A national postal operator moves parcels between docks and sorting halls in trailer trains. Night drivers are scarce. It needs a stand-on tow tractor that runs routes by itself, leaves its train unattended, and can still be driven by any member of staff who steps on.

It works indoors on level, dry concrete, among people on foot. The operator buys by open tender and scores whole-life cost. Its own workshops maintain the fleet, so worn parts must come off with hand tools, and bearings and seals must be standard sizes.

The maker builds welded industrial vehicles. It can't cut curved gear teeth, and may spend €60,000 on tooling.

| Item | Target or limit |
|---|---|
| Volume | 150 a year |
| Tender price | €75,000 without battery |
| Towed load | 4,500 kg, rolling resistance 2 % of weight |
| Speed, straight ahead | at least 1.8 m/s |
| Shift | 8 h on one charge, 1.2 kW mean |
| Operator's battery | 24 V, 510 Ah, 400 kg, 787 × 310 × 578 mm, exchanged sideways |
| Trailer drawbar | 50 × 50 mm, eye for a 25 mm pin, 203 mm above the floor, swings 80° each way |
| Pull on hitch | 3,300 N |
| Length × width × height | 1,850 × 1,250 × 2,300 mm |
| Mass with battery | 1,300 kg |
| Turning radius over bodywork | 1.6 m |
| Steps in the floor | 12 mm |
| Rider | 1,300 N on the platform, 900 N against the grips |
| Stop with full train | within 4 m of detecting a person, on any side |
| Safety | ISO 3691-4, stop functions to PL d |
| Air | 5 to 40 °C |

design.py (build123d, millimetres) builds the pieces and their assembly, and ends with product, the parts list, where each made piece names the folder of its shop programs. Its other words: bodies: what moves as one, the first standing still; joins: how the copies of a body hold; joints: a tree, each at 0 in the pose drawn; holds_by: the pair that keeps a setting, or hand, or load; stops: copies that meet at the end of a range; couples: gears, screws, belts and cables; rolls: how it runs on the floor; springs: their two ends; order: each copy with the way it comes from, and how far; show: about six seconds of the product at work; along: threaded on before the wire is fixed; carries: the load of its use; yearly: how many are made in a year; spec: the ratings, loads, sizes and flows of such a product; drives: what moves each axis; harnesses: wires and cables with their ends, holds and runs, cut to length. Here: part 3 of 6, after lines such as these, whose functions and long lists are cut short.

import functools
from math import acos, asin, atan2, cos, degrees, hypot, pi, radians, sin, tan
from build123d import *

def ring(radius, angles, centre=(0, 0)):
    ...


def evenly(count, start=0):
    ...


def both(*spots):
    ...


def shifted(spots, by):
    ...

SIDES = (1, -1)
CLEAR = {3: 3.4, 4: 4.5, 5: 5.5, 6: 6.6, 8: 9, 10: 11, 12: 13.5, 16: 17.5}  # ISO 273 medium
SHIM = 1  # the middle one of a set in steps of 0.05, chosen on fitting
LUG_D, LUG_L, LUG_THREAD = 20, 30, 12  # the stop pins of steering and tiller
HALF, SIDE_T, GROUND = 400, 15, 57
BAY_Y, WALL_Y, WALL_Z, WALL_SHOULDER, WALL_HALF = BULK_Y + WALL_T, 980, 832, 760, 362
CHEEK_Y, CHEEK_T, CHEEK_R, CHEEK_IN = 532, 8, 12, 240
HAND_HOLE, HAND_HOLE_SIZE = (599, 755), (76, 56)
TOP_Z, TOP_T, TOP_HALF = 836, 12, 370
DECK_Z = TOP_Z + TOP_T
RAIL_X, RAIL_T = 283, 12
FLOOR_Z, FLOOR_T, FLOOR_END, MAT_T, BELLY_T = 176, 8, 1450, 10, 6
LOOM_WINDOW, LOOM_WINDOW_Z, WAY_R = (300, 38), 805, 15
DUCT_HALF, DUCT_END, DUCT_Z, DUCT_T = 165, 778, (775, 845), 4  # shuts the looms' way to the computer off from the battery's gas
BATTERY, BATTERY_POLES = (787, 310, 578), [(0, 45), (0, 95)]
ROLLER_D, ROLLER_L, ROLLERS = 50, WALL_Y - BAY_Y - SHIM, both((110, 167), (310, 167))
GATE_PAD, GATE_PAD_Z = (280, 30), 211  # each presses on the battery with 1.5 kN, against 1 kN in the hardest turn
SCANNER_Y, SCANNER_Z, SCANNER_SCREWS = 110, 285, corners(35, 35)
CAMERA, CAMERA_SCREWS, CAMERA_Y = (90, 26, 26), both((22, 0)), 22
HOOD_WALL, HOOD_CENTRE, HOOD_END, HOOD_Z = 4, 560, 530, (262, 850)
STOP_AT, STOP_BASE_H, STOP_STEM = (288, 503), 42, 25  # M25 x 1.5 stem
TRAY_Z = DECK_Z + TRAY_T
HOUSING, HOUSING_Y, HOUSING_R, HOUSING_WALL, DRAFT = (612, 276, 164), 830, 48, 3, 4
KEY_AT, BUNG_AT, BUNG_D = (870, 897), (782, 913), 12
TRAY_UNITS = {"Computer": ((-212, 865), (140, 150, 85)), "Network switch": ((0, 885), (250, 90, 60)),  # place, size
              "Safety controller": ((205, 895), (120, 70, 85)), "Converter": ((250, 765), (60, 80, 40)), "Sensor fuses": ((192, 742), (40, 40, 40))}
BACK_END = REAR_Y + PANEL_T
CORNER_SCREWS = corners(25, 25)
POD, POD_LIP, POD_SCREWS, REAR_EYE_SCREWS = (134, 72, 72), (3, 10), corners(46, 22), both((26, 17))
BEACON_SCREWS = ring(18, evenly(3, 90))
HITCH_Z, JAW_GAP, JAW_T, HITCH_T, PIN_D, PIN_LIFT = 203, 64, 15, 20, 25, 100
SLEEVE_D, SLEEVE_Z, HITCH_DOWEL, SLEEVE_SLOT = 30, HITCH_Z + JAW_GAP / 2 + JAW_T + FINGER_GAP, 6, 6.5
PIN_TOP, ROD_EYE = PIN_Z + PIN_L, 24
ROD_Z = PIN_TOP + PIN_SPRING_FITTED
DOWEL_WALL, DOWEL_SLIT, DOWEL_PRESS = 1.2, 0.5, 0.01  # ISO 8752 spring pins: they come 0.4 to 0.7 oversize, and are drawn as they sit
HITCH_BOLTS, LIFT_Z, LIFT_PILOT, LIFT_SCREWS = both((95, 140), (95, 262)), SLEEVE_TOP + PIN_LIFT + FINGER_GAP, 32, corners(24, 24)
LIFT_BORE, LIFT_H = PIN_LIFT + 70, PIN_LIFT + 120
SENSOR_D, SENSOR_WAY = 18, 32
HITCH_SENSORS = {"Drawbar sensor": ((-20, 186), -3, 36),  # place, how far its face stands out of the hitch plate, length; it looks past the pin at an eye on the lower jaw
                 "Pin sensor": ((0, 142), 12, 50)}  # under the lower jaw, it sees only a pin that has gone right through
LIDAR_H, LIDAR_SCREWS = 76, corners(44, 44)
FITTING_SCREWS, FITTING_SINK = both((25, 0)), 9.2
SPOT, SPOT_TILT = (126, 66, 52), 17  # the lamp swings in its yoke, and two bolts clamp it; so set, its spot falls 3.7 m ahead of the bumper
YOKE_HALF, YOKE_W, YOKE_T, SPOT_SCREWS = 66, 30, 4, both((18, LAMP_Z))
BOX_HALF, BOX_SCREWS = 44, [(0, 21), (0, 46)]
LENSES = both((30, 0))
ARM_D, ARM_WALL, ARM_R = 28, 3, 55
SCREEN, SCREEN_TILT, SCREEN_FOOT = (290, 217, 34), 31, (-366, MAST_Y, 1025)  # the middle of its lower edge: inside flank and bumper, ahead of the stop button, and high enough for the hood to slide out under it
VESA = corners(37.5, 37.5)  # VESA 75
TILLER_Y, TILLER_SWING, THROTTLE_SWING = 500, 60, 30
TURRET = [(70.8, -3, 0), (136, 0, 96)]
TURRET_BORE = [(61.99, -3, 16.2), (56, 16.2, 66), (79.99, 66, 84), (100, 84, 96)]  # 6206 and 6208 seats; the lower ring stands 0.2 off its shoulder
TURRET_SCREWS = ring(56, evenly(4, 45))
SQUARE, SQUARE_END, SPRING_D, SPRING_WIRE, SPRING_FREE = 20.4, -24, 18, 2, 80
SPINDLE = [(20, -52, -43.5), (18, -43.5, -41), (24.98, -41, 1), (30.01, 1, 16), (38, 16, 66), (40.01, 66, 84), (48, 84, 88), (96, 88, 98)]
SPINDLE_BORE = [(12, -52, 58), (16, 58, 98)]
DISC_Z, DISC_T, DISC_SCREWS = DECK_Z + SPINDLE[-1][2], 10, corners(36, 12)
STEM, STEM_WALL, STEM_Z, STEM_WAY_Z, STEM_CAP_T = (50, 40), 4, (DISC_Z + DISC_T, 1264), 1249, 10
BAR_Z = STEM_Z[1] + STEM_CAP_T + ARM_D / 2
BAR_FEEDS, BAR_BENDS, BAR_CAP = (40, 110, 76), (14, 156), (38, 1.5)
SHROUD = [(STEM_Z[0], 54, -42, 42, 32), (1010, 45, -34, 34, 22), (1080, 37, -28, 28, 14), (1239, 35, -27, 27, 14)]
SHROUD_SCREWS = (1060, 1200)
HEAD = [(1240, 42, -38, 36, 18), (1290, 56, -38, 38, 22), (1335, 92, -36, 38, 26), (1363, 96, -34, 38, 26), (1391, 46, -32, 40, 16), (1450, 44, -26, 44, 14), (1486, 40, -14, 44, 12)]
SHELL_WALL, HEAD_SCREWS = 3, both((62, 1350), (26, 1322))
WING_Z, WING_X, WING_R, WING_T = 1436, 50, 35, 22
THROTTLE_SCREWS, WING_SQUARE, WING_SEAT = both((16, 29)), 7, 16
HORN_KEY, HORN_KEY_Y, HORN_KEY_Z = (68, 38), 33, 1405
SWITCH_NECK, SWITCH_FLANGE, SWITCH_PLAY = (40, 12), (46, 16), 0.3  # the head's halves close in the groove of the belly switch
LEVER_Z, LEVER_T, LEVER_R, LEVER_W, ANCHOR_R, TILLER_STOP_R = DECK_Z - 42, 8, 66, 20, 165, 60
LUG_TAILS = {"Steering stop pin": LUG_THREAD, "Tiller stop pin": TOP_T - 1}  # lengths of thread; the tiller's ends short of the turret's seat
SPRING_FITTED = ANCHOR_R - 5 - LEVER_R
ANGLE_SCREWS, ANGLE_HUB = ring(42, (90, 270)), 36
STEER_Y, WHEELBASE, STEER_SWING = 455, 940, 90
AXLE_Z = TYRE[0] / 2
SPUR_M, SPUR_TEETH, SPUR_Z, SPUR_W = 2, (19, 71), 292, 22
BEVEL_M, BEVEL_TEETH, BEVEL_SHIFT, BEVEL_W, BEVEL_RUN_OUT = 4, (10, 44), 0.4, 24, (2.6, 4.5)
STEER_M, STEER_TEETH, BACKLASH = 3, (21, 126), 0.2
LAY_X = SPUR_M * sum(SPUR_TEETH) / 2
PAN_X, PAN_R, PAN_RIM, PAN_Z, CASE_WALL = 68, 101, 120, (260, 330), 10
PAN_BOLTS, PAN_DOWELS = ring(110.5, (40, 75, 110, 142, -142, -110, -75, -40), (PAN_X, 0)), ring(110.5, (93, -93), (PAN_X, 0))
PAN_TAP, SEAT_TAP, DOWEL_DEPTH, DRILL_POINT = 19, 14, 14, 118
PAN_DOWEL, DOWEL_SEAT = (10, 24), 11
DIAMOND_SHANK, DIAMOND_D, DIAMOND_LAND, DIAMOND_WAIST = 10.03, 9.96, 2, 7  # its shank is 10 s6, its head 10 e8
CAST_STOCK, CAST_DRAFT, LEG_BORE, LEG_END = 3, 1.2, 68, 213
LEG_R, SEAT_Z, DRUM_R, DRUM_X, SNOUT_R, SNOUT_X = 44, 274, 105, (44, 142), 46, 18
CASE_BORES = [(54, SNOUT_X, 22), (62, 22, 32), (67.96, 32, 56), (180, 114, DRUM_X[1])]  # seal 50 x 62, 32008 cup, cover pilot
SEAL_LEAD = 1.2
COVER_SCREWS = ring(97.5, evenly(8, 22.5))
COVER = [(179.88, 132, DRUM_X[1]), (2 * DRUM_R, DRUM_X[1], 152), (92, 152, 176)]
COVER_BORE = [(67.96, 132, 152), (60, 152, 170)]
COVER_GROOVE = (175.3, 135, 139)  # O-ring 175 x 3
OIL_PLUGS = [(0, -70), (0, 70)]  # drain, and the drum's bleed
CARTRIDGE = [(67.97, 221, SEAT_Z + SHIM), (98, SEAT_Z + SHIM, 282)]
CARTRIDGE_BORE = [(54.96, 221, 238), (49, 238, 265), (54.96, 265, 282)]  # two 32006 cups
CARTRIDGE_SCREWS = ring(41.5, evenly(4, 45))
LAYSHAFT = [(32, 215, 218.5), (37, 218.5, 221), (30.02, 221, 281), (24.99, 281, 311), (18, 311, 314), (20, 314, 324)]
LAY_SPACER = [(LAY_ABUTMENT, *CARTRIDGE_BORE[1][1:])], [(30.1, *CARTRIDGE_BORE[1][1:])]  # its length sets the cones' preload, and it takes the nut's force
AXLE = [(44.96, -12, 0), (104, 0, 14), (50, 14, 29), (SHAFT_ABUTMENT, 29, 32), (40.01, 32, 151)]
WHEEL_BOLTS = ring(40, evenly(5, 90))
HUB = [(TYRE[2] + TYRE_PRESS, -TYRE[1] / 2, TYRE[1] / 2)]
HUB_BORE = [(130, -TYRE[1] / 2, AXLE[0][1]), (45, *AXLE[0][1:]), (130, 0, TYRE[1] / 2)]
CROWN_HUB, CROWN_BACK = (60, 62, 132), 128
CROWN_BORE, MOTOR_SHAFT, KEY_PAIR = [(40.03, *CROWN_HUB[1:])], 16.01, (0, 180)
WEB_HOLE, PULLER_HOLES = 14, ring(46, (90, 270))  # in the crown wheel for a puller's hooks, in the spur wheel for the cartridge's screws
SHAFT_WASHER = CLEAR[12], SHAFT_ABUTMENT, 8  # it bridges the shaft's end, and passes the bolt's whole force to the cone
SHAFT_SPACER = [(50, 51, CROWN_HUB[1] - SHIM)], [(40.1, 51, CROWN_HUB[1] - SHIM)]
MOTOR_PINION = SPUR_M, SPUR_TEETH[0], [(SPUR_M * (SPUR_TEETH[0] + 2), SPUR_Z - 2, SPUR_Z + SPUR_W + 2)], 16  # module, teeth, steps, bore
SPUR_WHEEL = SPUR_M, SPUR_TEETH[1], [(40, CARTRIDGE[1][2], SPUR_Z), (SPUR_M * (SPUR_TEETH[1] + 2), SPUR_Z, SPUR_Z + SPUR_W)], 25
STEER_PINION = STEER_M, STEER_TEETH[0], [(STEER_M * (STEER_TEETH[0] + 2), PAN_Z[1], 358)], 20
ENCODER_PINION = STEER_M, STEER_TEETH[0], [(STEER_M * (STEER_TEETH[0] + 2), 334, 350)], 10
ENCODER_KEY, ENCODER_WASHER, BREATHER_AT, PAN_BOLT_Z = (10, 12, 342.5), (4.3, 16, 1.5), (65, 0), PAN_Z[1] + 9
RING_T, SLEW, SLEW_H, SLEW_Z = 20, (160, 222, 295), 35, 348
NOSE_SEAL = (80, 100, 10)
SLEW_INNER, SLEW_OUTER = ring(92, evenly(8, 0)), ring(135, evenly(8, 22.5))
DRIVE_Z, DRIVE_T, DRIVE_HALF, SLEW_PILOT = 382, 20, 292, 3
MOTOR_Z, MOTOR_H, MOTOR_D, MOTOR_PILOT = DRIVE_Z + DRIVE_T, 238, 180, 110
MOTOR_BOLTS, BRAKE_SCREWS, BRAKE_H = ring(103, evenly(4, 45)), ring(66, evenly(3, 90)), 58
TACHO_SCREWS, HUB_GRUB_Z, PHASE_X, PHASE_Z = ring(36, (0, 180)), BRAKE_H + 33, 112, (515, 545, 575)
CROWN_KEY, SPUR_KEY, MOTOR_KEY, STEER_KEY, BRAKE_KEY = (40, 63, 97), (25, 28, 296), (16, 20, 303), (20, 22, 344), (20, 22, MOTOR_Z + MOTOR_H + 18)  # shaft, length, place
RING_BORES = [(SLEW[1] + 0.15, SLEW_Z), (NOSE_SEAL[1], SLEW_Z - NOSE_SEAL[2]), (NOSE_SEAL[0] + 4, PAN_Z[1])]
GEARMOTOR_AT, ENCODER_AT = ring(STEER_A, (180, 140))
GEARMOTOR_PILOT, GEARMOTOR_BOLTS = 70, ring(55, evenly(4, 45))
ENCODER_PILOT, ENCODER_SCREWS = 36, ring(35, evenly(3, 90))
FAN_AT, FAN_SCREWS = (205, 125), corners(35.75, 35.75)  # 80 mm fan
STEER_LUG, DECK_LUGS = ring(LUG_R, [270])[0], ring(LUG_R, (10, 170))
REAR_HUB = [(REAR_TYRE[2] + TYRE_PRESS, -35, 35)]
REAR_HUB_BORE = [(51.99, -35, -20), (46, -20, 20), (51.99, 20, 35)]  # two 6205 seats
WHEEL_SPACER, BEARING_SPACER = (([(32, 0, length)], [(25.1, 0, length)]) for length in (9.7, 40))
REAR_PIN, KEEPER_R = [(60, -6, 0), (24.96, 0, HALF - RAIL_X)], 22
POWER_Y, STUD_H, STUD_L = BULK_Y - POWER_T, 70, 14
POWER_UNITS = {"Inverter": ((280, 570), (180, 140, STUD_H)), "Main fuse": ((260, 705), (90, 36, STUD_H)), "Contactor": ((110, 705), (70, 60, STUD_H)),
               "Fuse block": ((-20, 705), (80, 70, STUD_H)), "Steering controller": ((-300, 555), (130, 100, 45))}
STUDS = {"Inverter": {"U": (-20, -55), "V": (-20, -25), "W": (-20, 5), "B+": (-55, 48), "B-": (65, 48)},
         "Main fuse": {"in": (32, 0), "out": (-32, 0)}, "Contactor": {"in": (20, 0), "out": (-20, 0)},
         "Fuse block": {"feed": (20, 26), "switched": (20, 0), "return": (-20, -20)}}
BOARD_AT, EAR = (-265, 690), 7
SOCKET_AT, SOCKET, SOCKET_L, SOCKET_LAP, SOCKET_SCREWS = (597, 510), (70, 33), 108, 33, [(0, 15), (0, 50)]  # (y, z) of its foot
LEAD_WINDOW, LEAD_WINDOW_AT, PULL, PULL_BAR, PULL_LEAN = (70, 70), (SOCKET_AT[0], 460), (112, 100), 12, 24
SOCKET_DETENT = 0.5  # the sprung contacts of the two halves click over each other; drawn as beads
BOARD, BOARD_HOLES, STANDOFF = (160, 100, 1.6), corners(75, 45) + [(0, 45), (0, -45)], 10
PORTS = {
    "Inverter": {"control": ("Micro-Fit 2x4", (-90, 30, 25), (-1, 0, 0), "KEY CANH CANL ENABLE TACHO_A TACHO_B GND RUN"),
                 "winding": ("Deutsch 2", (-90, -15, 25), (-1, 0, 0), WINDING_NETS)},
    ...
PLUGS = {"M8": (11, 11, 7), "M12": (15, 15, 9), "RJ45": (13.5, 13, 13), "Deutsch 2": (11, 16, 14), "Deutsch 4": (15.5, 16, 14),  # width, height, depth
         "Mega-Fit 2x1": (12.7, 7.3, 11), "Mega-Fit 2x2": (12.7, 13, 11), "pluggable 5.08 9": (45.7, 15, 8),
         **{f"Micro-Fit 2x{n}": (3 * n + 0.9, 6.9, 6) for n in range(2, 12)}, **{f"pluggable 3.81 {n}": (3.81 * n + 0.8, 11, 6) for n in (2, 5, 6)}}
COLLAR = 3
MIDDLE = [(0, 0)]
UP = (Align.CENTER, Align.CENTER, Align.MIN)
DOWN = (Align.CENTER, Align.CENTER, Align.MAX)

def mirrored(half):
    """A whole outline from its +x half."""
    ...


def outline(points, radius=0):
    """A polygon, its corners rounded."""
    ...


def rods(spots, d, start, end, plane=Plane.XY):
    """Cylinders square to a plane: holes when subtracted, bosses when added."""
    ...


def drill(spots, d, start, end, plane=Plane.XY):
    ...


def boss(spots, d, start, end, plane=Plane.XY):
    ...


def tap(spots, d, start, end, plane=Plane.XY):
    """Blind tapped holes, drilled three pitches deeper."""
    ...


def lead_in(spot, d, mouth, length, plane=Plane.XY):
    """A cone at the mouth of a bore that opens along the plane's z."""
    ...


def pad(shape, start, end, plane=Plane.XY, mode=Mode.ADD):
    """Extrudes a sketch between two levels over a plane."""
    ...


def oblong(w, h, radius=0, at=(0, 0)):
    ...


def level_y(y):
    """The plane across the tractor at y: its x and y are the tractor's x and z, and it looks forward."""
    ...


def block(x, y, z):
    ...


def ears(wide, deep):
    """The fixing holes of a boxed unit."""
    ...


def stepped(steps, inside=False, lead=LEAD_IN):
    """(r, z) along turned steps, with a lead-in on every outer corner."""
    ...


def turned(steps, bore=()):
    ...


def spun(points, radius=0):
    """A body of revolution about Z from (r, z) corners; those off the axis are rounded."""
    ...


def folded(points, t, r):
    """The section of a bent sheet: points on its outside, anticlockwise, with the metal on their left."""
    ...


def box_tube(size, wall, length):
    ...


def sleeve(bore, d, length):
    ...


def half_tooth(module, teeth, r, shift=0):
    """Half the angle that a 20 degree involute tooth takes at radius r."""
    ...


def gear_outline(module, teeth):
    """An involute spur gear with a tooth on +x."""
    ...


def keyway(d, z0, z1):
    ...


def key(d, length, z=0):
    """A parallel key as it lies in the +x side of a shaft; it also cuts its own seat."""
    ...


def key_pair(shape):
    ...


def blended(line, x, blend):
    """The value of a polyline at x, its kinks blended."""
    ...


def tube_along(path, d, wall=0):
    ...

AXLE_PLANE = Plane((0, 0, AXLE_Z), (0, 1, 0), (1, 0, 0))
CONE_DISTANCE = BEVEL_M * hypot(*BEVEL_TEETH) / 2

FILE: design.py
def make_case_cover():
    with BuildPart() as part:
        add(turned(COVER, COVER_BORE))
        with Locations((0, 0, COVER_GROOVE[1])):
            add(sleeve(COVER_GROOVE[0], 2 * DRUM_R, COVER_GROOVE[2] - COVER_GROOVE[1]), mode=Mode.SUBTRACT)
        drill(COVER_SCREWS, CLEAR[6], COVER[1][1], COVER[1][2])
        drill(OIL_PLUGS, 12, COVER[0][1], COVER[1][2])
    return part.part


def make_bearing_cartridge():
    with BuildPart() as part:
        add(turned(CARTRIDGE, CARTRIDGE_BORE))
        drill(CARTRIDGE_SCREWS, CLEAR[6], SEAT_Z, CARTRIDGE[1][2])
    return part.part


def make_layshaft_spacer():
    return turned(*LAY_SPACER)


def make_cartridge_shim():
    """Sets the bevel pinion's depth in the mesh."""
    with BuildPart() as part:
        add(sleeve(LEG_BORE + 0.5, CARTRIDGE[1][0], SHIM))
        drill(CARTRIDGE_SCREWS, CLEAR[6], 0, SHIM)
    return part.part


def bevel_cone(which):
    """Pitch angle, virtual teeth, profile shift and the root, base and tip radii on the back cone; 0 is the pinion, 1 the crown wheel."""
    angle = atan2(BEVEL_TEETH[which], BEVEL_TEETH[1 - which])
    teeth, shift = BEVEL_TEETH[which] / cos(angle), BEVEL_SHIFT * SIDES[which]
    return angle, teeth, shift, [BEVEL_M * r for r in (teeth / 2 - 1.25 + shift, teeth / 2 * cos(radians(20)), teeth / 2 + 1 + shift)]


def bevel_flank(which, r):
    """A point on the flank of the gap that lies on +x, at the teeth's large end; the cone's apex is the origin."""
    angle, teeth, shift, _ = bevel_cone(which)
    turn = (pi / teeth - half_tooth(BEVEL_M, teeth, r, shift)) / cos(angle)
    return Vector(r * cos(angle) * cos(turn), r * cos(angle) * sin(turn), CONE_DISTANCE / cos(angle) - r * sin(angle))


def bevel_rim(which, apex):
    """(r, z) of the blank's toothed rim: below the root and at the tip of the small end, then the same backward at the large end."""
    angle, _, _, (root, _, tip) = bevel_cone(which)
    small = 1 - BEVEL_W / CONE_DISTANCE
    return [(share * r * cos(angle), apex + share * (CONE_DISTANCE / cos(angle) - r * sin(angle))) for r, share in ((root - 2, small), (tip, small), (tip, 1), (root - 2, 1))]


def bevel_gap(which):
    angle, _, _, (root, base, tip) = bevel_cone(which)
    pitch_line, foot = Vector(sin(angle), 0, cos(angle)), max(root, base)
    sections = []
    for distance in (CONE_DISTANCE - BEVEL_W - 3, CONE_DISTANCE + BEVEL_RUN_OUT[which]):
        edges, ends = [], []
        for side in SIDES:
            spots = [bevel_flank(which, r) for r in [root] + [foot + (tip + 1 - foot) * k / 5 for k in range(6)]]
            spots = [Vector(p.X, side * p.Y, p.Z) * (distance / p.dot(pitch_line)) for p in spots]
            edges += [Edge.make_spline(spots[1:])] + ([Edge.make_line(*spots[:2])] if foot > root else [])
            ends.append((spots[0], spots[-1], spots[-1] + Vector(cos(angle), 0, -sin(angle)) * 3))
            edges.append(Edge.make_line(*ends[-1][1:]))
        sections.append(Wire(edges + [Edge.make_line(ends[0][k], ends[1][k]) for k in (0, 2)]))
    return Solid.make_loft(sections, ruled=True)


def layshaft_profile():
    _, small, large, _ = bevel_rim(0, AXLE_Z)
    (neck, start, end), collar = LAYSHAFT[0], LAYSHAFT[1][0]
    return [small, large, (large[0], start), (neck / 2, start), (neck / 2, end), (collar / 2, end)] + stepped(LAYSHAFT[1:])[2:]


def make_layshaft():
    """The bevel pinion, cut on its shaft."""
    profile = layshaft_profile()
    with BuildPart() as part:
        add(spun([(0, profile[0][1]), *profile, (0, profile[-1][1])]))
        with Locations(*[Location((0, 0, AXLE_Z), a) for a in evenly(BEVEL_TEETH[0], 180 / BEVEL_TEETH[0])]):
            add(bevel_gap(0), mode=Mode.SUBTRACT)
        add(key_pair(key(*SPUR_KEY)), mode=Mode.SUBTRACT)
    return part.part


def crown_profile():
    inner, small, large, outer = bevel_rim(1, LAY_X)
    hub, front, back = CROWN_HUB[0] / 2, *CROWN_HUB[1:]
    return [(hub - 1, front), (hub, front + 1), (hub, inner[1]), (small[0], inner[1]), small, large, (large[0], CROWN_BACK - 1), (large[0] - 1, CROWN_BACK), (hub - 3, CROWN_BACK), (hub - 3, back)]


def make_crown_wheel():
    with BuildPart() as part:
        add(spun(crown_profile() + stepped(CROWN_BORE, True)[::-1]))
        with Locations(*[Location((0, 0, LAY_X), a) for a in evenly(BEVEL_TEETH[1])]):
            add(bevel_gap(1), mode=Mode.SUBTRACT)
        add(key_pair(keyway(CROWN_KEY[0], *CROWN_HUB[1:])), mode=Mode.SUBTRACT)
        drill(PULLER_HOLES, WEB_HOLE, *CROWN_HUB[1:])
    return part.part


def spur_gear(module, teeth, steps, bore):
    """A turned blank whose largest step is hobbed."""
    _, start, end = max(steps)
    with BuildPart() as part:
        add(turned(steps, [(bore, steps[0][1], steps[-1][2])]))
        with BuildSketch(Plane.XY.offset(start)):
            Circle(module * teeth)
            add(gear_outline(module, teeth), mode=Mode.SUBTRACT)
        extrude(amount=end - start, mode=Mode.SUBTRACT)
        add(keyway(bore, steps[0][1], steps[-1][2]), mode=Mode.SUBTRACT)
    return part.part


def make_motor_pinion():
    return spur_gear(*MOTOR_PINION)


def make_spur_wheel():
    ends = CARTRIDGE[1][2], SPUR_Z + SPUR_W
    with BuildPart() as part:
        add(spur_gear(*SPUR_WHEEL))
        add(key_pair(keyway(SPUR_KEY[0], *ends)), mode=Mode.SUBTRACT)
        drill(CARTRIDGE_SCREWS, WEB_HOLE, *ends)
    return part.part


def make_steering_pinion():
    return spur_gear(*STEER_PINION)


def make_encoder_pinion():
    return spur_gear(*ENCODER_PINION)


def make_ring_gear():
    """The steering gear, which is also the gear case's lid."""
    low, high = PAN_Z[1], PAN_Z[1] + RING_T
    with BuildPart() as part:
        pad(gear_outline(STEER_M, STEER_TEETH[1]), low, high)
        for d, floor in RING_BORES:
            drill(MIDDLE, d, floor, high)
        lead_in((0, 0), NOSE_SEAL[1], SLEW_Z, SEAL_LEAD)
        drill(PAN_BOLTS, CLEAR[8], low, high)
        drill(PAN_BOLTS, 15, PAN_BOLT_Z, high)
        drill(SLEW_INNER + [BREATHER_AT], 10, low, high)
        drill(PAN_DOWELS, CLEAR[6], low, high)
        drill(PAN_DOWELS, PAN_DOWEL[0], low, low + DOWEL_DEPTH)  # the step keeps the pins from creeping out
        with Locations(*up(PAN_DOWELS, low + DOWEL_DEPTH)):
            Cone(PAN_DOWEL[0] / 2, 0, PAN_DOWEL[0] / 2 / tan(radians(DRILL_POINT / 2)), align=UP, mode=Mode.SUBTRACT)
        drill([STEER_LUG], LUG_THREAD, low, high)
    return part.part


def make_wheel_shaft():
    with BuildPart() as part:
        add(turned(AXLE))
        drill(WHEEL_BOLTS, 12, *AXLE[1][1:])
        tap(MIDDLE, 12, AXLE[-1][2], AXLE[-1][2] - 28)
        add(key_pair(key(*CROWN_KEY)), mode=Mode.SUBTRACT)
    return part.part


def make_shaft_spacer():
    return turned(*SHAFT_SPACER)


def make_shaft_washer():
    return sleeve(*SHAFT_WASHER)


def make_drive_hub():
    with BuildPart() as part:
        add(turned(HUB, HUB_BORE))
        drill(WHEEL_BOLTS, CLEAR[12], *HUB_BORE[1][1:])
    return part.part


def make_rear_hub():
    return turned(REAR_HUB, REAR_HUB_BORE)


def make_rear_axle():
    with BuildPart() as part:
        add(turned(REAR_PIN))
        drill([(0, KEEPER_R)], CLEAR[6], *REAR_PIN[0][1:])
    return part.part


def make_wheel_spacer():
    return turned(*WHEEL_SPACER)


def make_bearing_spacer():
    return turned(*BEARING_SPACER)


# ---------------------------------------------------------------- tiller
def make_tiller_turret():
    with BuildPart() as part:
        add(turned(TURRET, TURRET_BORE))
        tap(TURRET_SCREWS, 8, 0, 21)
    return part.part


def make_tiller_spindle():
    with BuildPart() as part:
        add(turned(SPINDLE, SPINDLE_BORE))
        with PolarLocations(0, 4):
            add(block((SQUARE / 2, 20), (-20, 20), (SPINDLE[0][1], SQUARE_END)), mode=Mode.SUBTRACT)
        drill(DISC_SCREWS, 6, *SPINDLE[-1][1:])
    return part.part


def make_centring_lever():
    with BuildPart() as part:
        with BuildSketch():
            Circle(21)
            add(oblong(LEVER_R, LEVER_W, 6, (LEVER_R / 2, 0)))
            RectangleRounded(SQUARE + 0.25, SQUARE + 0.25, 2, mode=Mode.SUBTRACT)
        extrude(amount=LEVER_T)
        drill([(LEVER_R - 5, 0)], CLEAR[4], 0, LEVER_T)
    return part.part


def make_centring_spring():
    return sleeve(SPRING_D - 2 * SPRING_WIRE, SPRING_D, SPRING_FITTED)


def make_tiller_disc():
    with BuildPart() as part:
        Cylinder(TURRET[-1][0] / 2, DISC_T, align=UP)
        Hole(10)
        drill(DISC_SCREWS, CLEAR[6], 0, DISC_T)
    return part.part


def make_tiller_stem():
    with BuildPart() as part:
        add(box_tube(STEM, STEM_WALL, STEM_Z[1] - STEM_Z[0]))
        drill([(0, z - STEM_Z[0]) for z in SHROUD_SCREWS], 4, -STEM[1], STEM[1], Plane.XZ)
        drill([(0, STEM_WAY_Z - STEM_Z[0])], 22, -STEM[1], 0, Plane.XZ)
    return part.part


def make_stem_cap():
    with BuildPart() as part:
        pad(oblong(*STEM, 2 * STEM_WALL), 0, STEM_CAP_T)
    return part.part


def handlebar_path():
    with BuildLine(Plane.XZ) as path:
        Line((-BAR_FEEDS[0], 0), (BAR_FEEDS[0], 0))
        for side in SIDES:
            here, heading = Vector(BAR_FEEDS[0], 0), 0
            flip = lambda p: (side * p.X, p.Y)
            for bend, feed in zip(BAR_BENDS, BAR_FEEDS[1:]):
                spoke = lambda a: Vector(0, -ARM_R).rotate(Axis.Z, a)
                centre = here - spoke(heading)
                ThreePointArc(*[flip(centre + spoke(heading + bend * k / 2)) for k in range(3)])
                heading += bend
                here = centre + spoke(heading) + Vector(feed, 0).rotate(Axis.Z, heading)
                Line(flip(centre + spoke(heading)), flip(here))
    return path.wire()


def make_handlebar():
    return tube_along(handlebar_path(), ARM_D, ARM_WALL)


def shell_body(rows, wall=0, ends=0):
    """A loft through blended rows, one wall inside the skin; ends moves its two ends in."""
    low, high = rows[0][0] + ends, rows[-1][0] - ends
    size = lambda column, z: blended([(row[0], row[column]) for row in rows], z, 16)
    with BuildPart() as part:
        for z in (low + (high - low) * k / 20 for k in range(21)):
            half, front, back = (size(c, z) - way * wall * hypot(1, size(c, z + 0.5) - size(c, z - 0.5)) for c, way in ((1, 1), (2, -1), (3, 1)))
            with BuildSketch(Plane.XY.offset(z)):
                with Locations((0, (front + back) / 2)):
                    RectangleRounded(2 * half, back - front, size(4, z) - wall)
        loft()
    return part.part

def make_tiller_shroud():
    """One of two like halves round the stem."""
    screws, face = [(0, z) for z in SHROUD_SCREWS], STEM[1] / 2
    with BuildPart() as part:
        add(shell_body(SHROUD))
        add(shell_body(SHROUD, SHELL_WALL, -1).cut(*rods(screws, 16, face, 60, Plane.XZ)), mode=Mode.SUBTRACT)
        split(bisect_by=Plane.XZ.offset(0.2))
        drill(screws, CLEAR[4], 0, 60, Plane.XZ)
        drill(screws, 9, face + 4, 60, Plane.XZ)
    return part.part


@functools.cache
def head_shell():
    """Both halves of the tiller head, before they are parted."""
    sensor_screws = shifted(THROTTLE_SCREWS, (0, WING_Z))
    with BuildPart() as part:
        add(shell_body(HEAD))
        add(shell_body(HEAD, SHELL_WALL, SHELL_WALL).cut(*rods(HEAD_SCREWS, 14, -60, 60, Plane.XZ), *rods(sensor_screws, 10, 3, 60, Plane.XZ)), mode=Mode.SUBTRACT)
        pad(oblong(*HORN_KEY, 6, (0, HORN_KEY_Z)), HORN_KEY_Y - 6, HORN_KEY_Y, Plane.XZ)
        pad(oblong(50.2, 20.2, 1, (0, HORN_KEY_Z)), 15, 60, Plane.XZ, Mode.SUBTRACT)
        pad(oblong(STEM[0] + 0.4, STEM[1] + 0.4, 2 * STEM_WALL), HEAD[0][0] - 1, HEAD[0][0] + 5, mode=Mode.SUBTRACT)
        for (wide, deep), top in ((SWITCH_NECK, 1), (SWITCH_FLANGE, SWITCH_PLAY - SHELL_WALL)):
            pad(oblong(wide + 2 * SWITCH_PLAY, deep + 2 * SWITCH_PLAY), HEAD[-1][0] - 5, HEAD[-1][0] + top, mode=Mode.SUBTRACT)
        with Locations((0, 0, BAR_Z)):
            add(tube_along(handlebar_path(), ARM_D + 0.3), mode=Mode.SUBTRACT)
        drill([(0, WING_Z)], 12, -60, 60, Plane.YZ)
        drill(sensor_screws, 3.2, 0, 15, Plane.XZ)
        drill(HEAD_SCREWS, 3.2, 0, 18, Plane.XZ)
        drill(HEAD_SCREWS, CLEAR[4], -60, 0, Plane.XZ)
        drill(HEAD_SCREWS, 9.5, -60, -5, Plane.XZ)
    return part.part


def make_head_front():
    with BuildPart() as part:
        add(head_shell())
        split(bisect_by=Plane.XZ)
    return part.part


def make_head_back():
    with BuildPart() as part:
        add(head_shell())
        split(bisect_by=Plane.XZ, keep=Keep.BOTTOM)
    return part.part


def make_throttle_wing():
    with BuildPart() as part:
        with BuildSketch() as sketch:
            Circle(WING_R - 6)
            SlotOverall(2 * WING_R + 8, 30, rotation=90)
            fillet([v for v in sketch.vertices() if abs(hypot(v.X, v.Y) - WING_R + 6) < 0.01 and abs(v.Y) > 1], 10)
        extrude(amount=WING_T)
        fillet(part.edges().group_by(Axis.Z)[-1], 5)
        Box(WING_SQUARE + 0.3, WING_SQUARE + 0.3, WING_SEAT, align=UP, mode=Mode.SUBTRACT)
        with Locations((0, 0, WING_T)):
            CounterBoreHole(CLEAR[3] / 2, 3.1, WING_T - WING_SEAT - SHELL_WALL)
    return part.part


# ---------------------------------------------------------------- standard parts
CAP_HEAD = {3: 5.5, 4: 7, 5: 8.5, 6: 10, 8: 13, 10: 16, 12: 18, 16: 24}
BUTTON_HEAD = {4: 7.6, 5: 9.5, 6: 10.5, 8: 14, 10: 17.5}


@functools.cache
def make_screw(standard):
    """A screw by its standard's name, such as ISO4762 M6x16."""
    kind, size = standard.split()
    d, length = (float(n) for n in size.lstrip("M").split("x"))
    with BuildPart() as part:
        add(spun([(0, -length), (d / 2 - 0.5, -length), (d / 2, 0.5 - length), (d / 2, 0), (0, 0)]))
        top = 0
        if kind == "ISO4762":
            top = d
            boss(MIDDLE, CAP_HEAD[d], 0, top)
        elif kind == "ISO7380":
            r, top = BUTTON_HEAD[d] / 2, 0.55 * d
            add(spun([(0, 0), (r, 0), (r, 0.15 * top), (0.85 * r, 0.5 * top), (0.42 * r, top), (0, top)]))
        elif kind == "ISO10642":
            Cone(d / 2, 1.12 * d, 0.62 * d, align=DOWN)
        elif kind == "TAPPING":
            top = 0.75 * d
            Cone(0.95 * d, 0.7 * d, top, align=UP)
        with BuildSketch(Plane.XY.offset(top)):
            RegularPolygon(CAP_HEAD[d] / 2 if kind == "ISO4017" else 0.28 * d, 6, major_radius=False)
        if kind == "ISO4017":
            extrude(amount=0.625 * d)
        else:
            extrude(amount=-0.35 * d, mode=Mode.SUBTRACT)
    return part.part


def make_nut(d, across, high):
    with BuildPart() as part:
        with BuildSketch():
            RegularPolygon(across / 2, 6, major_radius=False)
        extrude(amount=high)
        Hole(d / 2)
    return part.part


def make_lock_nut():
    """GUK, M20 x 1, with a nylon insert."""
    with BuildPart() as part:
        add(sleeve(20, 32, 9.6))
        with PolarLocations(16, 4):
            Box(4, 4, 20, mode=Mode.SUBTRACT)
    return part.part


def make_dowel(d, length):
    return turned([(d, 0, length)])


def make_hitch_dowel():
    """A slotted spring pin."""
    with BuildPart() as part:
        Cylinder((HITCH_DOWEL + DOWEL_PRESS) / 2, SLEEVE_D, align=UP)
        chamfer(part.edges().filter_by(GeomType.CIRCLE), DOWEL_WALL / 2)
        Hole(HITCH_DOWEL / 2 - DOWEL_WALL)
        with Locations((HITCH_DOWEL / 2, 0)):
            Box(HITCH_DOWEL, DOWEL_SLIT, SLEEVE_D, align=UP, mode=Mode.SUBTRACT)
    return part.part


def make_diamond_pin():
    """A round shank, and a head that is relieved to two lands on x."""
    d, length = PAN_DOWEL
    with BuildPart() as part:
        add(turned([(DIAMOND_SHANK, 0, DOWEL_SEAT), (DIAMOND_D, DOWEL_SEAT, length)]))
        with BuildSketch(Plane.XY.offset(DOWEL_SEAT)):
            Circle(d)
            land = degrees(asin(DIAMOND_LAND / DIAMOND_D))
            add(outline(mirrored([(0, -DIAMOND_WAIST / 2), *ring(DIAMOND_D / 2, (-land, land)), (0, DIAMOND_WAIST / 2)])), mode=Mode.SUBTRACT)
            Rectangle(d, DIAMOND_LAND, mode=Mode.SUBTRACT)
        extrude(amount=length, mode=Mode.SUBTRACT)
    return part.part


def make_stop_pin(name):
    with BuildPart() as part:
        add(turned([(LUG_D, -LUG_L, 0), (LUG_THREAD, 0, LUG_TAILS[name])]))
        with Locations((0, 0, -10)), PolarLocations(LUG_D / 2, 2):  # spanner flats
            Box(3, LUG_D, 8, mode=Mode.SUBTRACT)
    return part.part


def make_inner_ring(bore, shoulder, d, width):
    return turned([(shoulder, 0, width)], [(bore, 0, width)])


def make_outer_ring(bore, shoulder, d, width):
    """With its balls and seals."""
    return turned([(d, 0, width)], [(shoulder + 0.6, 0, width)])


def make_taper_cup(bore, d, width):
    """The thick end of the cup lies at z = 0."""
    return spun([(d / 2 - 5, 0), (d / 2, 0), (d / 2, width), (d / 2 - 2.5, width)])


def make_taper_cone(bore, d, width):
    return spun([(bore / 2, 0), (d / 2 - 5.1, 0), (d / 2 - 2.6, width), (bore / 2, width)])


def make_lip_seal(bore, d, width):
    return spun([(bore / 2 + 1, 0), (d / 2, 0), (d / 2, width), (d / 2 - 1.5, width), (d / 2 - 1.5, 2), (bore / 2 + 2.5, 2), (bore / 2 + 2.5, width - 1), (bore / 2, width - 1), (bore / 2, width - 3)])


def make_cover_seal():
    """The O-ring as it lies squeezed in its groove."""
    return spun([(COVER_GROOVE[0] / 2, 0.3), (CASE_BORES[3][0] / 2, 0.3), (CASE_BORES[3][0] / 2, 3.7), (COVER_GROOVE[0] / 2, 3.7)], 1.1)


def make_plug(d, length, high):
    with BuildPart() as part:
        boss(MIDDLE, d, -length, 0)
        with BuildSketch():
            RegularPolygon(0.7 * d, 6, major_radius=False)
        extrude(amount=high)
    return part.part


def make_standoff():
    with BuildPart() as part:
        add(make_nut(3, 5.5, STANDOFF))
        boss(MIDDLE, 3, -6, 3)
    return part.part


def make_grommet(hole, wall):
    r = hole / 2
    return spun([(r - 3, -3), (r, -3), (r + 1.5, 0), (r, 0), (r, wall), (r + 1.5, wall), (r, wall + 3), (r - 3, wall + 3)])


def make_edging(opening, wall):
    """Grommet strip, as it lies round an opening."""
    grown = lambda by: oblong(opening[0] + 2 * by, opening[1] + 2 * by, WAY_R + by)
    with BuildPart() as part:
        for by, start, end in ((5, -2, 0), (0, 0, wall), (5, wall, wall + 2)):
            pad(grown(by), start, end)
        pad(grown(-2), -2, wall + 2, mode=Mode.SUBTRACT)
    return part.part


def make_duct_seal():
    """Foam strip, as it lies squeezed between the duct's rim and the tray."""
    rim = lambda out: outline(mirrored([(DUCT_HALF + out, BAY_Y), (DUCT_HALF + out, DUCT_END + DUCT_T + out)]))
    with BuildPart() as part:
        pad(rim(1), DUCT_Z[1], DECK_Z)
        pad(rim(-DUCT_T - 1), DUCT_Z[1], DECK_Z, mode=Mode.SUBTRACT)
    return part.part


def make_gate_pad():
    """As it lies squeezed between gate and battery."""
    with BuildPart() as part:
        pad(oblong(*GATE_PAD, 4), BATTERY[0] / 2 - HALF, 0)
    return part.part


def make_grip_cap():
    length, wall = BAR_CAP
    return turned([(ARM_D + 2 * wall, -length, wall)], [(ARM_D + 0.2, -length, 0)])


def make_blanking_grommet():
    with BuildPart() as part:
        for more, start, end, mode in ((4, -CHEEK_T - 2, -CHEEK_T, Mode.ADD), (0, -CHEEK_T, 0, Mode.ADD), (4, 0, 1.5, Mode.ADD), (-5, -CHEEK_T, 1.5, Mode.SUBTRACT)):
            with BuildSketch(Plane.XY.offset(start)):
                SlotOverall(HAND_HOLE_SIZE[0] + more, HAND_HOLE_SIZE[1] + more, rotation=90)
            extrude(amount=end - start, mode=mode)
    return part.part


def make_bung():
    r = BUNG_D / 2
    return spun([(0, -HOUSING_WALL - 2), (r, -HOUSING_WALL - 2), (r + 1, -HOUSING_WALL), (r, -HOUSING_WALL), (r, 0), (r + 2.5, 0), (r + 1, 1.5), (0, 1.5)])


def make_tie_mount():
    with BuildPart() as part:
        pad(oblong(25, 25, 3), 0, 2)
        Box(8, 12, 6, align=UP)
        add(block((-2.6, 2.6), (-10, 10), (2, 4.2)), mode=Mode.SUBTRACT)
    return part.part


def make_spring_post():
    drop = TOP_Z - LEVER_Z - LEVER_T / 2
    with BuildPart() as part:
        add(turned([(10, -drop - 6, 0), (8, 0, 10)]))
        drill([(0, -drop)], 4, -6, 6, Plane.XZ)
    return part.part


def make_tyre(d, width, bore):
    with BuildPart() as part:
        Cylinder(d / 2, width)
        chamfer(part.edges().filter_by(GeomType.CIRCLE), 4)
        Hole(bore / 2)
    return part.part


def make_roller():
    half = ROLLER_L / 2
    with BuildPart() as part:
        add(turned([(14, -half, 6 - half), (ROLLER_D, 6 - half, half - 6), (14, half - 6, half)]))
        for side in SIDES:
            drill(MIDDLE, 8, side * half, side * (half - 18))
    return part.part


def make_static_strap():
    with BuildPart() as part:
        pad(folded([(64, -GROUND - 3), (22, 0), (-15, 0)], 3, 6), -12, 12, Plane.YZ)
        split(bisect_by=Plane.XY.offset(-GROUND))  # its tail trails on along the floor
        drill(MIDDLE, CLEAR[6], -3, 0)
    return part.part


def socket_plane(at, out):
    """The mouth of a socket: z points out of it, x along its row of pins."""
    out = Vector(out).normalized()
    return Plane(Vector(at) + out * COLLAR, Vector(0, 0, 1).cross(out) if not out.Z else (1, 0, 0), out)


def add_sockets(name):
    for plug, at, out, _ in PORTS.get(name, {}).values():
        wide, high, deep = PLUGS.get(plug) or PLUGS[plug.split()[0]]
        for more, depth, mode in ((4, COLLAR + 4, Mode.ADD), (0.4, deep + 0.2, Mode.SUBTRACT), (-5.5, deep + 1, Mode.ADD)):  # shell, mouth, contact carrier
            if wide == high:
                add(rods(MIDDLE, wide + more, -depth, 0, socket_plane(at, out)), mode=mode)
            else:
                pad(oblong(wide + more, high + more), -depth, 0, socket_plane(at, out), mode)


# ---------------------------------------------------------------- bought drives
def make_slewing_inner():
    with BuildPart() as part:
        add(turned([(SLEW[1], 0, SLEW_H)], [(SLEW[0], 0, SLEW_H)]))
        with Locations((0, 0, SLEW_H / 2 + 2)):
            Torus(SLEW[1] / 2, 7)
        drill(SLEW_INNER, CLEAR[10], 0, SLEW_H)
        drill(SLEW_INNER, 17.5, SLEW_H - 11, SLEW_H)
    return part.part


def make_slewing_outer():
    top = DRIVE_Z + SLEW_PILOT - SLEW_Z
    with BuildPart() as part:
        add(turned([(SLEW[2] - 0.05, 4, top)], [(SLEW[1] + 1, 4, top)]))
        with Locations((0, 0, SLEW_H / 2 + 2)):
            Torus(SLEW[1] / 2, 7.1, mode=Mode.SUBTRACT)
        drill(SLEW_OUTER, 12, 0, top)
    return part.part


def make_traction_stator():
    """Frame, end shields and windings; the nose carries the drive-end bearing down through the slewing ring."""
    top = MOTOR_Z + MOTOR_H
    with BuildPart() as part:
        add(turned([(NOSE_SEAL[0], PAN_Z[1] + 2, DRIVE_Z + 5), (MOTOR_PILOT - 0.04, DRIVE_Z + 5, MOTOR_Z), (MOTOR_D, MOTOR_Z, top)],
                   [(25.1, PAN_Z[1] + 2, MOTOR_Z + 30), (101, MOTOR_Z + 30, top - 30), (25.1, top - 30, top)]))
        pad(oblong(MOTOR_D + 6, MOTOR_D + 6, 20), MOTOR_Z, MOTOR_Z + 14)
        pad(oblong(50, 110, 6, (0, PHASE_Z[1])), MOTOR_D / 2 - 10, PHASE_X, Plane.YZ)
        boss([(0, z) for z in PHASE_Z], 8, PHASE_X, PHASE_X + 16, Plane.YZ)
        drill(MOTOR_BOLTS, CLEAR[10], MOTOR_Z, MOTOR_Z + 14)
        drill(BRAKE_SCREWS, 6, top - 16, top)
    return part.part


def make_traction_rotor():
    top, (_, start, shoulder) = MOTOR_Z + MOTOR_H, MOTOR_PINION[2][0]
    with BuildPart() as part:
        add(turned([(MOTOR_SHAFT, start + 1, shoulder), (25, shoulder, MOTOR_Z + 30.1), (100, MOTOR_Z + 30.1, top - 30.1), (25, top - 30.1, top + 4),
                    (20, top + 4, top + 34), (12, top + 34, top + HUB_GRUB_Z + 6)]))
        drill(MIDDLE, 6, start, start + 18)
        add([key(*MOTOR_KEY), key(*BRAKE_KEY)], mode=Mode.SUBTRACT)
    return part.part


def make_brake_body():
    with BuildPart() as part:
        add(turned([(150, 0, BRAKE_H)], [(44, 0, 8), (118, 8, 18.2), (44, 18.2, BRAKE_H)]))
        drill(BRAKE_SCREWS, CLEAR[6], 0, BRAKE_H)
        drill(TACHO_SCREWS, 4, BRAKE_H - 10, BRAKE_H)
        add_sockets("Brake body")
    return part.part


def make_brake_disc():
    with BuildPart() as part:
        add(turned([(40, 4, 8.1), (115, 8.1, 18.1), (40, 18.1, 32)], [(20, 4, 32)]))
        add(keyway(20, 4, 32), mode=Mode.SUBTRACT)
    return part.part


def make_hollow_sensor(name, d, high, bore, screws):
    """The case of a hollow-shaft encoder, on a flange."""
    with BuildPart() as part:
        add(turned([(2 * hypot(*screws[0]) + 12, 0, 3), (d, 3, high)], [(bore + 0.2, 0, high)]))
        drill(screws, CLEAR[4], 0, 3)
        add_sockets(name)
    return part.part


def make_angle_sensor_hub():
    """Four flats in its bore take the spindle's square."""
    low = LEVER_Z + LEVER_T - DECK_Z
    with BuildPart() as part:
        add(turned([(ANGLE_HUB, low, 0)], [(25, low, 0)]))
        with PolarLocations(0, 4):
            add(block((SQUARE / 2 + 0.05, 14), (-8, 8), (low + 1, SQUARE_END - 1)))
    return part.part


def make_encoder_hub():
    with BuildPart() as part:
        add(turned([(22, BRAKE_H + 1, HUB_GRUB_Z + 5)], [(12, BRAKE_H + 1, HUB_GRUB_Z + 5)]))
        drill([(0, HUB_GRUB_Z)], 4, 0, 12, Plane.YZ)
    return part.part


def make_steering_motor():
    with BuildPart() as part:
        add(turned([(GEARMOTOR_PILOT - 0.04, -40, 0), (80, 0, 105)]))
        pad(oblong(100, 100, 10), 0, 10)
        pad(oblong(80, 80, 22), 105, 235)
        boss(MIDDLE, 72, 235, 270)  # holding brake
        drill(MIDDLE, 26.1, -40, 0)
        drill(GEARMOTOR_BOLTS, CLEAR[8], 0, 10)
    return part.part


def make_steering_output():
    _, start, shoulder = STEER_PINION[2][0]
    with BuildPart() as part:
        add(turned([(20, start + 1, shoulder), (26, shoulder, MOTOR_Z - 0.1)]))
        drill(MIDDLE, 8, start, start + 21)
        add(key(*STEER_KEY), mode=Mode.SUBTRACT)
    return part.part


def make_steering_encoder():
    with BuildPart() as part:
        add(turned([(ENCODER_PILOT - 0.04, -30, 0), (82, 0, 4), (58, 4, 52)]))
        drill(MIDDLE, 15.1, -30, 0)
        drill(ENCODER_SCREWS, CLEAR[5], 0, 4)
        add_sockets("Steering encoder")
    return part.part


def make_encoder_shaft():
    _, start, shoulder = ENCODER_PINION[2][0]
    with BuildPart() as part:
        add(turned([(9.98, start + 1, shoulder), (15, shoulder, MOTOR_Z - 0.1)]))  # 10 f7
        drill(MIDDLE, 4, start, start + 13)
        add(key(*ENCODER_KEY), mode=Mode.SUBTRACT)
    return part.part


def make_hitch_actuator():
    with BuildPart() as part:
        pad(oblong(64, 64, 8), 0, 6)
        boss(MIDDLE, 36, 0, LIFT_H - 30)
        boss(MIDDLE, LIFT_PILOT - 0.3, -6, 0)
        boss([(42, 0)], 36, LIFT_H - 130, LIFT_H - 30)
        pad(oblong(80, 38, 18, (21, 0)), LIFT_H - 40, LIFT_H)
        with BuildSketch(Plane.XY.offset(LIFT_H)):  # a spanner on the screw's end winds the rod by hand
            RegularPolygon(6.5, 6, major_radius=False)
        extrude(amount=12)
        drill(MIDDLE, 20.1, -6, LIFT_BORE)
        drill(LIFT_SCREWS, CLEAR[6], 0, 6)
        add_sockets("Hitch actuator")
    return part.part


def make_actuator_rod():
    with BuildPart() as part:
        add(turned([(PIN_D - 0.2, 0, ROD_EYE), (20, ROD_EYE, LIFT_Z + JAW_T + LIFT_BORE - PIN_LIFT - ROD_Z)]))
        drill([(0, ROD_EYE / 2)], HITCH_DOWEL + 0.1, -PIN_D, PIN_D, Plane.YZ)
    return part.part


# ---------------------------------------------------------------- bought electrics and sensors
def make_battery():
    length, width, height = BATTERY
    with BuildPart() as part:
        pad(oblong(length, width, 6), 0, height)
        pad(oblong(length - 10, width - 10, 2), height - 20, height, mode=Mode.SUBTRACT)
        boss([(x, y) for x in range(-325, 326, 130) for y in (-75, 75)], 36, height - 20, height - 6)  # twelve cells
        boss(BATTERY_POLES, 24, height - 20, height - 2)
        boss(BATTERY_POLES, 10, height - 2, height + 10)
        for side in SIDES:
            pad(oblong(70, 28, 13, (0, height - 52)), side * length / 2, side * (length / 2 - 20), Plane.YZ, Mode.SUBTRACT)  # lifting eyes
    return part.part


def make_battery_socket():
    with BuildPart() as part:
        pad(oblong(*SOCKET, 3), 0, SOCKET_L)
        pad(oblong(SOCKET[0] - 5, SOCKET[1] - 5), SOCKET_L - SOCKET_LAP, SOCKET_L, mode=Mode.SUBTRACT)
        drill(both(((SOCKET[1] - 5.2) / 2, SOCKET_L - SOCKET_LAP / 2)), 2 * SOCKET_DETENT + 0.3, -11, 11, Plane.YZ)
        drill(SOCKET_SCREWS, CLEAR[6], -SOCKET[1], SOCKET[1], Plane.XZ)
    return part.part


def make_battery_plug():
    """With its pull handle, which leans out from the leads."""
    (wide, long), root = PULL, SOCKET[0] / 2 - 8
    handle = Plane((0, SOCKET[1] / 2 - 3, 45), (1, 0, 0), (0, cos(radians(PULL_LEAN)), sin(radians(PULL_LEAN))))
    with BuildPart() as part:
        with BuildSketch(handle):
            add(outline(mirrored([(root, 0), (wide / 2, 0.4 * long), (wide / 2, long)]), PULL_BAR))
            add(oblong(wide - 2 * PULL_BAR, 36, 8, (0, long - PULL_BAR - 21)), mode=Mode.SUBTRACT)
        extrude(amount=PULL_BAR / 2, both=True)
        fillet([edge for face in part.faces().filter_by(handle) for edge in face.edges()], 3)
        pad(oblong(*SOCKET, 3), 0, SOCKET_L - SOCKET_LAP)
        pad(oblong(SOCKET[0] - 5.2, SOCKET[1] - 5.2), 0, SOCKET_L - 0.2)
        boss(both(((SOCKET[1] - 5.2) / 2, SOCKET_L - SOCKET_LAP / 2)), 2 * SOCKET_DETENT + 0.2, -10, 10, Plane.YZ)
    return part.part


def make_unit(name):
    """A boxed unit on its flange, with its power studs."""
    _, (wide, deep, high) = {**POWER_UNITS, **TRAY_UNITS}[name]
    with BuildPart() as part:
        pad(oblong(wide, deep + 4 * EAR, 4), 0, 4)
        pad(oblong(wide, deep, 4), 0, high)
        drill(ears(wide, deep), CLEAR[5], 0, 4)
        if name in STUDS:
            boss(STUDS[name].values(), 8, high, high + STUD_L)
        if name == "Computer":
            with Locations(*[(x, 0, high) for x in range(-60, 61, 10)]):  # cooling fins
                Box(5, deep, 24, mode=Mode.SUBTRACT)
        add_sockets(name)
    return part.part


def make_fan():
    with BuildPart() as part:
        pad(oblong(80, 80, 4), 0, 25)
        Hole(38)
        boss(MIDDLE, 34, 2, 25)
        with Locations((0, 0, 24)), PolarLocations(0, 4, angular_range=180):
            Box(78, 3, 2)
        with Locations((0, 0, 23)):  # finger guard
            add([sleeve(d, d + 3, 2) for d in (44, 55, 66)])
        drill(FAN_SCREWS, CLEAR[4], 0, 25)
    return part.part


def make_front_scanner():
    """It hangs from its base, and scans 110 below it."""
    with BuildPart() as part:
        pad(oblong(112, 110, 18), -80, 0)
        add(spun([(0, -150), (52, -150), (52, -138), (40, -80), (0, -80)]))
        drill(SCANNER_SCREWS, 5, -10, 0)
        add_sockets("Front scanner")
    return part.part


def make_corner_scanner():
    with BuildPart() as part:
        pad(oblong(76, 76, 14), -58, 0)
        add(spun([(0, -122), (36, -122), (36, -114), (31, -78), (35, -76), (35, -58), (0, -58)]))
        drill(CORNER_SCREWS, 5, -10, 0)
        add_sockets("Corner scanner")
    return part.part


def make_barrel_sensor(name):
    with BuildPart() as part:
        add(turned([(SENSOR_D, 0, HITCH_SENSORS[name][2])]))
        add_sockets(name)
    return part.part


def make_bumper_camera():
    with BuildPart() as part:
        pad(oblong(CAMERA[0], CAMERA[2], 8, (0, -CAMERA[2] / 2)), -CAMERA[1] / 2, CAMERA[1] / 2, Plane.XZ)
        drill([(x, -CAMERA[2] / 2) for x in (-25, 0, 25)], 12, CAMERA[1] / 2 - 1.5, CAMERA[1], Plane.XZ)
        drill(CAMERA_SCREWS, 4, -8, 0)
        add_sockets("Bumper camera")
    return part.part


def make_rear_camera():
    with BuildPart() as part:
        pad(oblong(66, 38, 3, (0, 13)), 0, 42)
        boss([(0, 24)], 18, -32.8, -30, Plane.XZ)
        drill(REAR_EYE_SCREWS, 4, 0, 8)
        add_sockets("Rear camera")
    return part.part


def make_mast_camera():
    with BuildPart() as part:
        pad(oblong(90, 112, 6), 0, 108)
        pad(oblong(64, 34, 5, (0, 26)), 105, 108, mode=Mode.SUBTRACT)
        with Locations(*[(0, y, 108) for y in (-42, -24, -6)]):  # cooling grooves
            Box(90, 6, 8, mode=Mode.SUBTRACT)
        drill(FITTING_SCREWS, 4, 0, 9)
        add_sockets("Mast camera")
    return part.part


def make_junction_box():
    with BuildPart() as part:
        pad(oblong(2 * BOX_HALF, 100, 8), 0, 92)
        fillet(part.edges().group_by(Axis.Z)[-1], 5)
        drill(FITTING_SCREWS, 4, 0, 9)
        drill(BOX_SCREWS, 5, BOX_HALF - 10, BOX_HALF, Plane.YZ)
        add_sockets("Junction box")
    return part.part


def make_sounder(d, deep):
    with BuildPart() as part:
        add(spun([(0, 0), (34, 0), (d / 2, deep / 2), (d / 2, deep), (d / 2 - 10, deep), (14, deep - 9), (0, deep - 9)], 3))
        drill(FITTING_SCREWS, 4, 0, 9)
    return part.part


def make_spot_lamp():
    with BuildPart() as part:
        with BuildSketch():
            SlotOverall(*SPOT[:2])
        extrude(amount=-SPOT[2])
        fillet(part.edges().group_by(Axis.Z)[0], 12)
        drill(LENSES, 54, -4, 0)
        boss([(0, -SPOT[2] / 2)], 22, -YOKE_HALF, YOKE_HALF, Plane.YZ)
        for side in SIDES:
            drill([(0, -SPOT[2] / 2)], 8, side * YOKE_HALF, side * (YOKE_HALF - 15), Plane.YZ)
    return part.part


def make_spot_lens():
    return spun([(0, -4), (27, -4), (27, 2), (20, 8), (10, 11), (4, 12), (0, 12)])


def make_lidar():
    with BuildPart() as part:
        pad(oblong(106, 106, 10), 0, 4)
        add(turned([(103, 3, 22), (99, 22, 60), (103, 60, LIDAR_H)]))
        drill(LIDAR_SCREWS, CLEAR[5], 0, 4)
        add_sockets("Lidar")
    return part.part


def make_screen():
    with BuildPart() as part:
        pad(oblong(*SCREEN[:2], 14), 0, SCREEN[2])
        chamfer(part.edges().group_by(Axis.Z)[0], 8)
        pad(oblong(SCREEN[0] - 40, SCREEN[1] - 36, 2), SCREEN[2] - 1.5, SCREEN[2], mode=Mode.SUBTRACT)
        drill(VESA, 4, 0, 9)
        add_sockets("Screen")
    return part.part


def make_stop_body():
    with BuildPart() as part:
        add(spun([(0, -14), (11, -14), (11, 0), (40, 0), (40, 28), (37, 33), (23, 38), (21, 52), (0, 52)]))
        add_sockets("Stop switch")
    return part.part


def make_stop_button():
    return spun([(0, 52), (14, 52), (14, 57), (20, 58), (20, 66), (13, 70), (5, 71), (0, 71)])


def make_stop_base():
    """It comes wired to its switch, with the socket in the end of its stem."""
    r = STOP_STEM / 2
    with BuildPart() as part:
        add(spun([(0, -14), (r, -14), (r, 0), (23, 0), (40, 20), (40, STOP_BASE_H), (11, STOP_BASE_H), (11, 20), (0, 20)]))
        add_sockets("Stop base")
    return part.part


def make_key_switch():
    with BuildPart() as part:
        add(turned([(22, -36, 0), (38, 0, 8), (26, 8, 16)]))
        pad(oblong(24, 26, 6, (0, 27)), -1.5, 1.5, Plane.YZ)
    return part.part


def make_beacon():
    with BuildPart() as part:
        add(spun([(0, -14), (11, -14), (11, 0), (36, 0), (36, 3), (24, 14), (24, 80), (18, 90), (8, 92), (0, 92)]))
        drill(BEACON_SCREWS, 4, 0, 11)
    return part.part


def make_presence_mat():
    with BuildPart() as part:
        pad(outline(mirrored([(RAIL_X - 8, WALL_Y + 22), (RAIL_X - 8, FLOOR_END - 8)]), 15), 0, MAT_T)
        with Locations(*[(0, y, MAT_T) for y in range(WALL_Y + 50, FLOOR_END - 20, 32)]):  # tread
            Box(2 * RAIL_X - 70, 8, 3, mode=Mode.SUBTRACT)
    return part.part


def make_throttle_sensor():
    with BuildPart() as part:
        Box(56, 34, 42)
        pad(oblong(46, 20, 3, (0, 26)), 0, 3, Plane.XZ)
        drill(MIDDLE, 10.1, -30, 30, Plane.YZ)
        drill(THROTTLE_SCREWS, CLEAR[4], 0, 3, Plane.XZ)
        add_sockets("Throttle sensor")
    return part.part


def make_throttle_shaft():
    with BuildPart() as part:
        boss(MIDDLE, 10, -WING_X, WING_X, Plane.YZ)
        Box(2 * (WING_X + WING_SEAT), WING_SQUARE, WING_SQUARE)
        for side in SIDES:
            drill(MIDDLE, 3, side * (WING_X + WING_SEAT), side * (WING_X + WING_SEAT - 8), Plane.YZ)
    return part.part


def make_horn_key():
    with BuildPart() as part:
        pad(oblong(*HORN_KEY, 6), 0, 7)
        fillet(part.edges().group_by(Axis.Z)[-1], 3)
        pad(oblong(50, 20, 1), -12, 0)
        pad(outline(mirrored([(25, -11), (25.6, -6.1), (24, -6.1)])), -5, 5, Plane.XZ)  # barbs
    return part.part


def make_belly_switch():
    with BuildPart() as part:
        pad(oblong(76, 56, 12, (0, 16)), 0, 14)
        fillet(part.edges().group_by(Axis.Z)[-1], 9)
        pad(oblong(*SWITCH_NECK), -SHELL_WALL, 0)
        pad(oblong(*SWITCH_FLANGE), -SHELL_WALL - 5, -SHELL_WALL)
    return part.part


# ---------------------------------------------------------------- places
def up(spots, z):
    return [Pos(x, y, z) for x, y in spots]


def down(spots, z):
    return [Pos(x, y, z) * Rot(180, 0, 0) for x, y in spots]


def fore(spots, y):
    return [Pos(x, y, z) * Rot(90, 0, 0) for x, z in spots]


def aft(spots, y):
    return [Pos(x, y, z) * Rot(-90, 0, 0) for x, z in spots]


def outward(side, x, y, z):
    """z points out of the tractor's side, y up."""
    return Plane((side * x, y, z), (0, side, 0), (side, 0, 0)).location


def on(base, places):
    return [base * place for place in places]


ABOVE, BELOW, AHEAD, BEHIND, LEFT, RIGHT = (0, 0, 1), (0, 0, -1), (0, -1, 0), (0, 1, 0), (1, 0, 0), (-1, 0, 0)
DRIVE = Pos(0, STEER_Y)
SHAFT, LAY = DRIVE * AXLE_PLANE.location, Pos(LAY_X, STEER_Y)
GEARMOTOR, ENCODER = DRIVE * Pos(*GEARMOTOR_AT), DRIVE * Pos(*ENCODER_AT)
PINION, COUNTER = (DRIVE * Pos(x, y) * Rot(0, 0, degrees(atan2(y, x))) for x, y in (GEARMOTOR_AT, ENCODER_AT))
BRAKE = DRIVE * Pos(0, 0, MOTOR_Z + MOTOR_H)
TILLER, TURRET_BASE = Pos(0, TILLER_Y), Pos(0, TILLER_Y, DECK_Z)
HOOD, BACK, DOME = Pos(0, HOOD_CENTRE), level_y(BACK_END).location, Pos(0, HOUSING_Y, TRAY_Z)
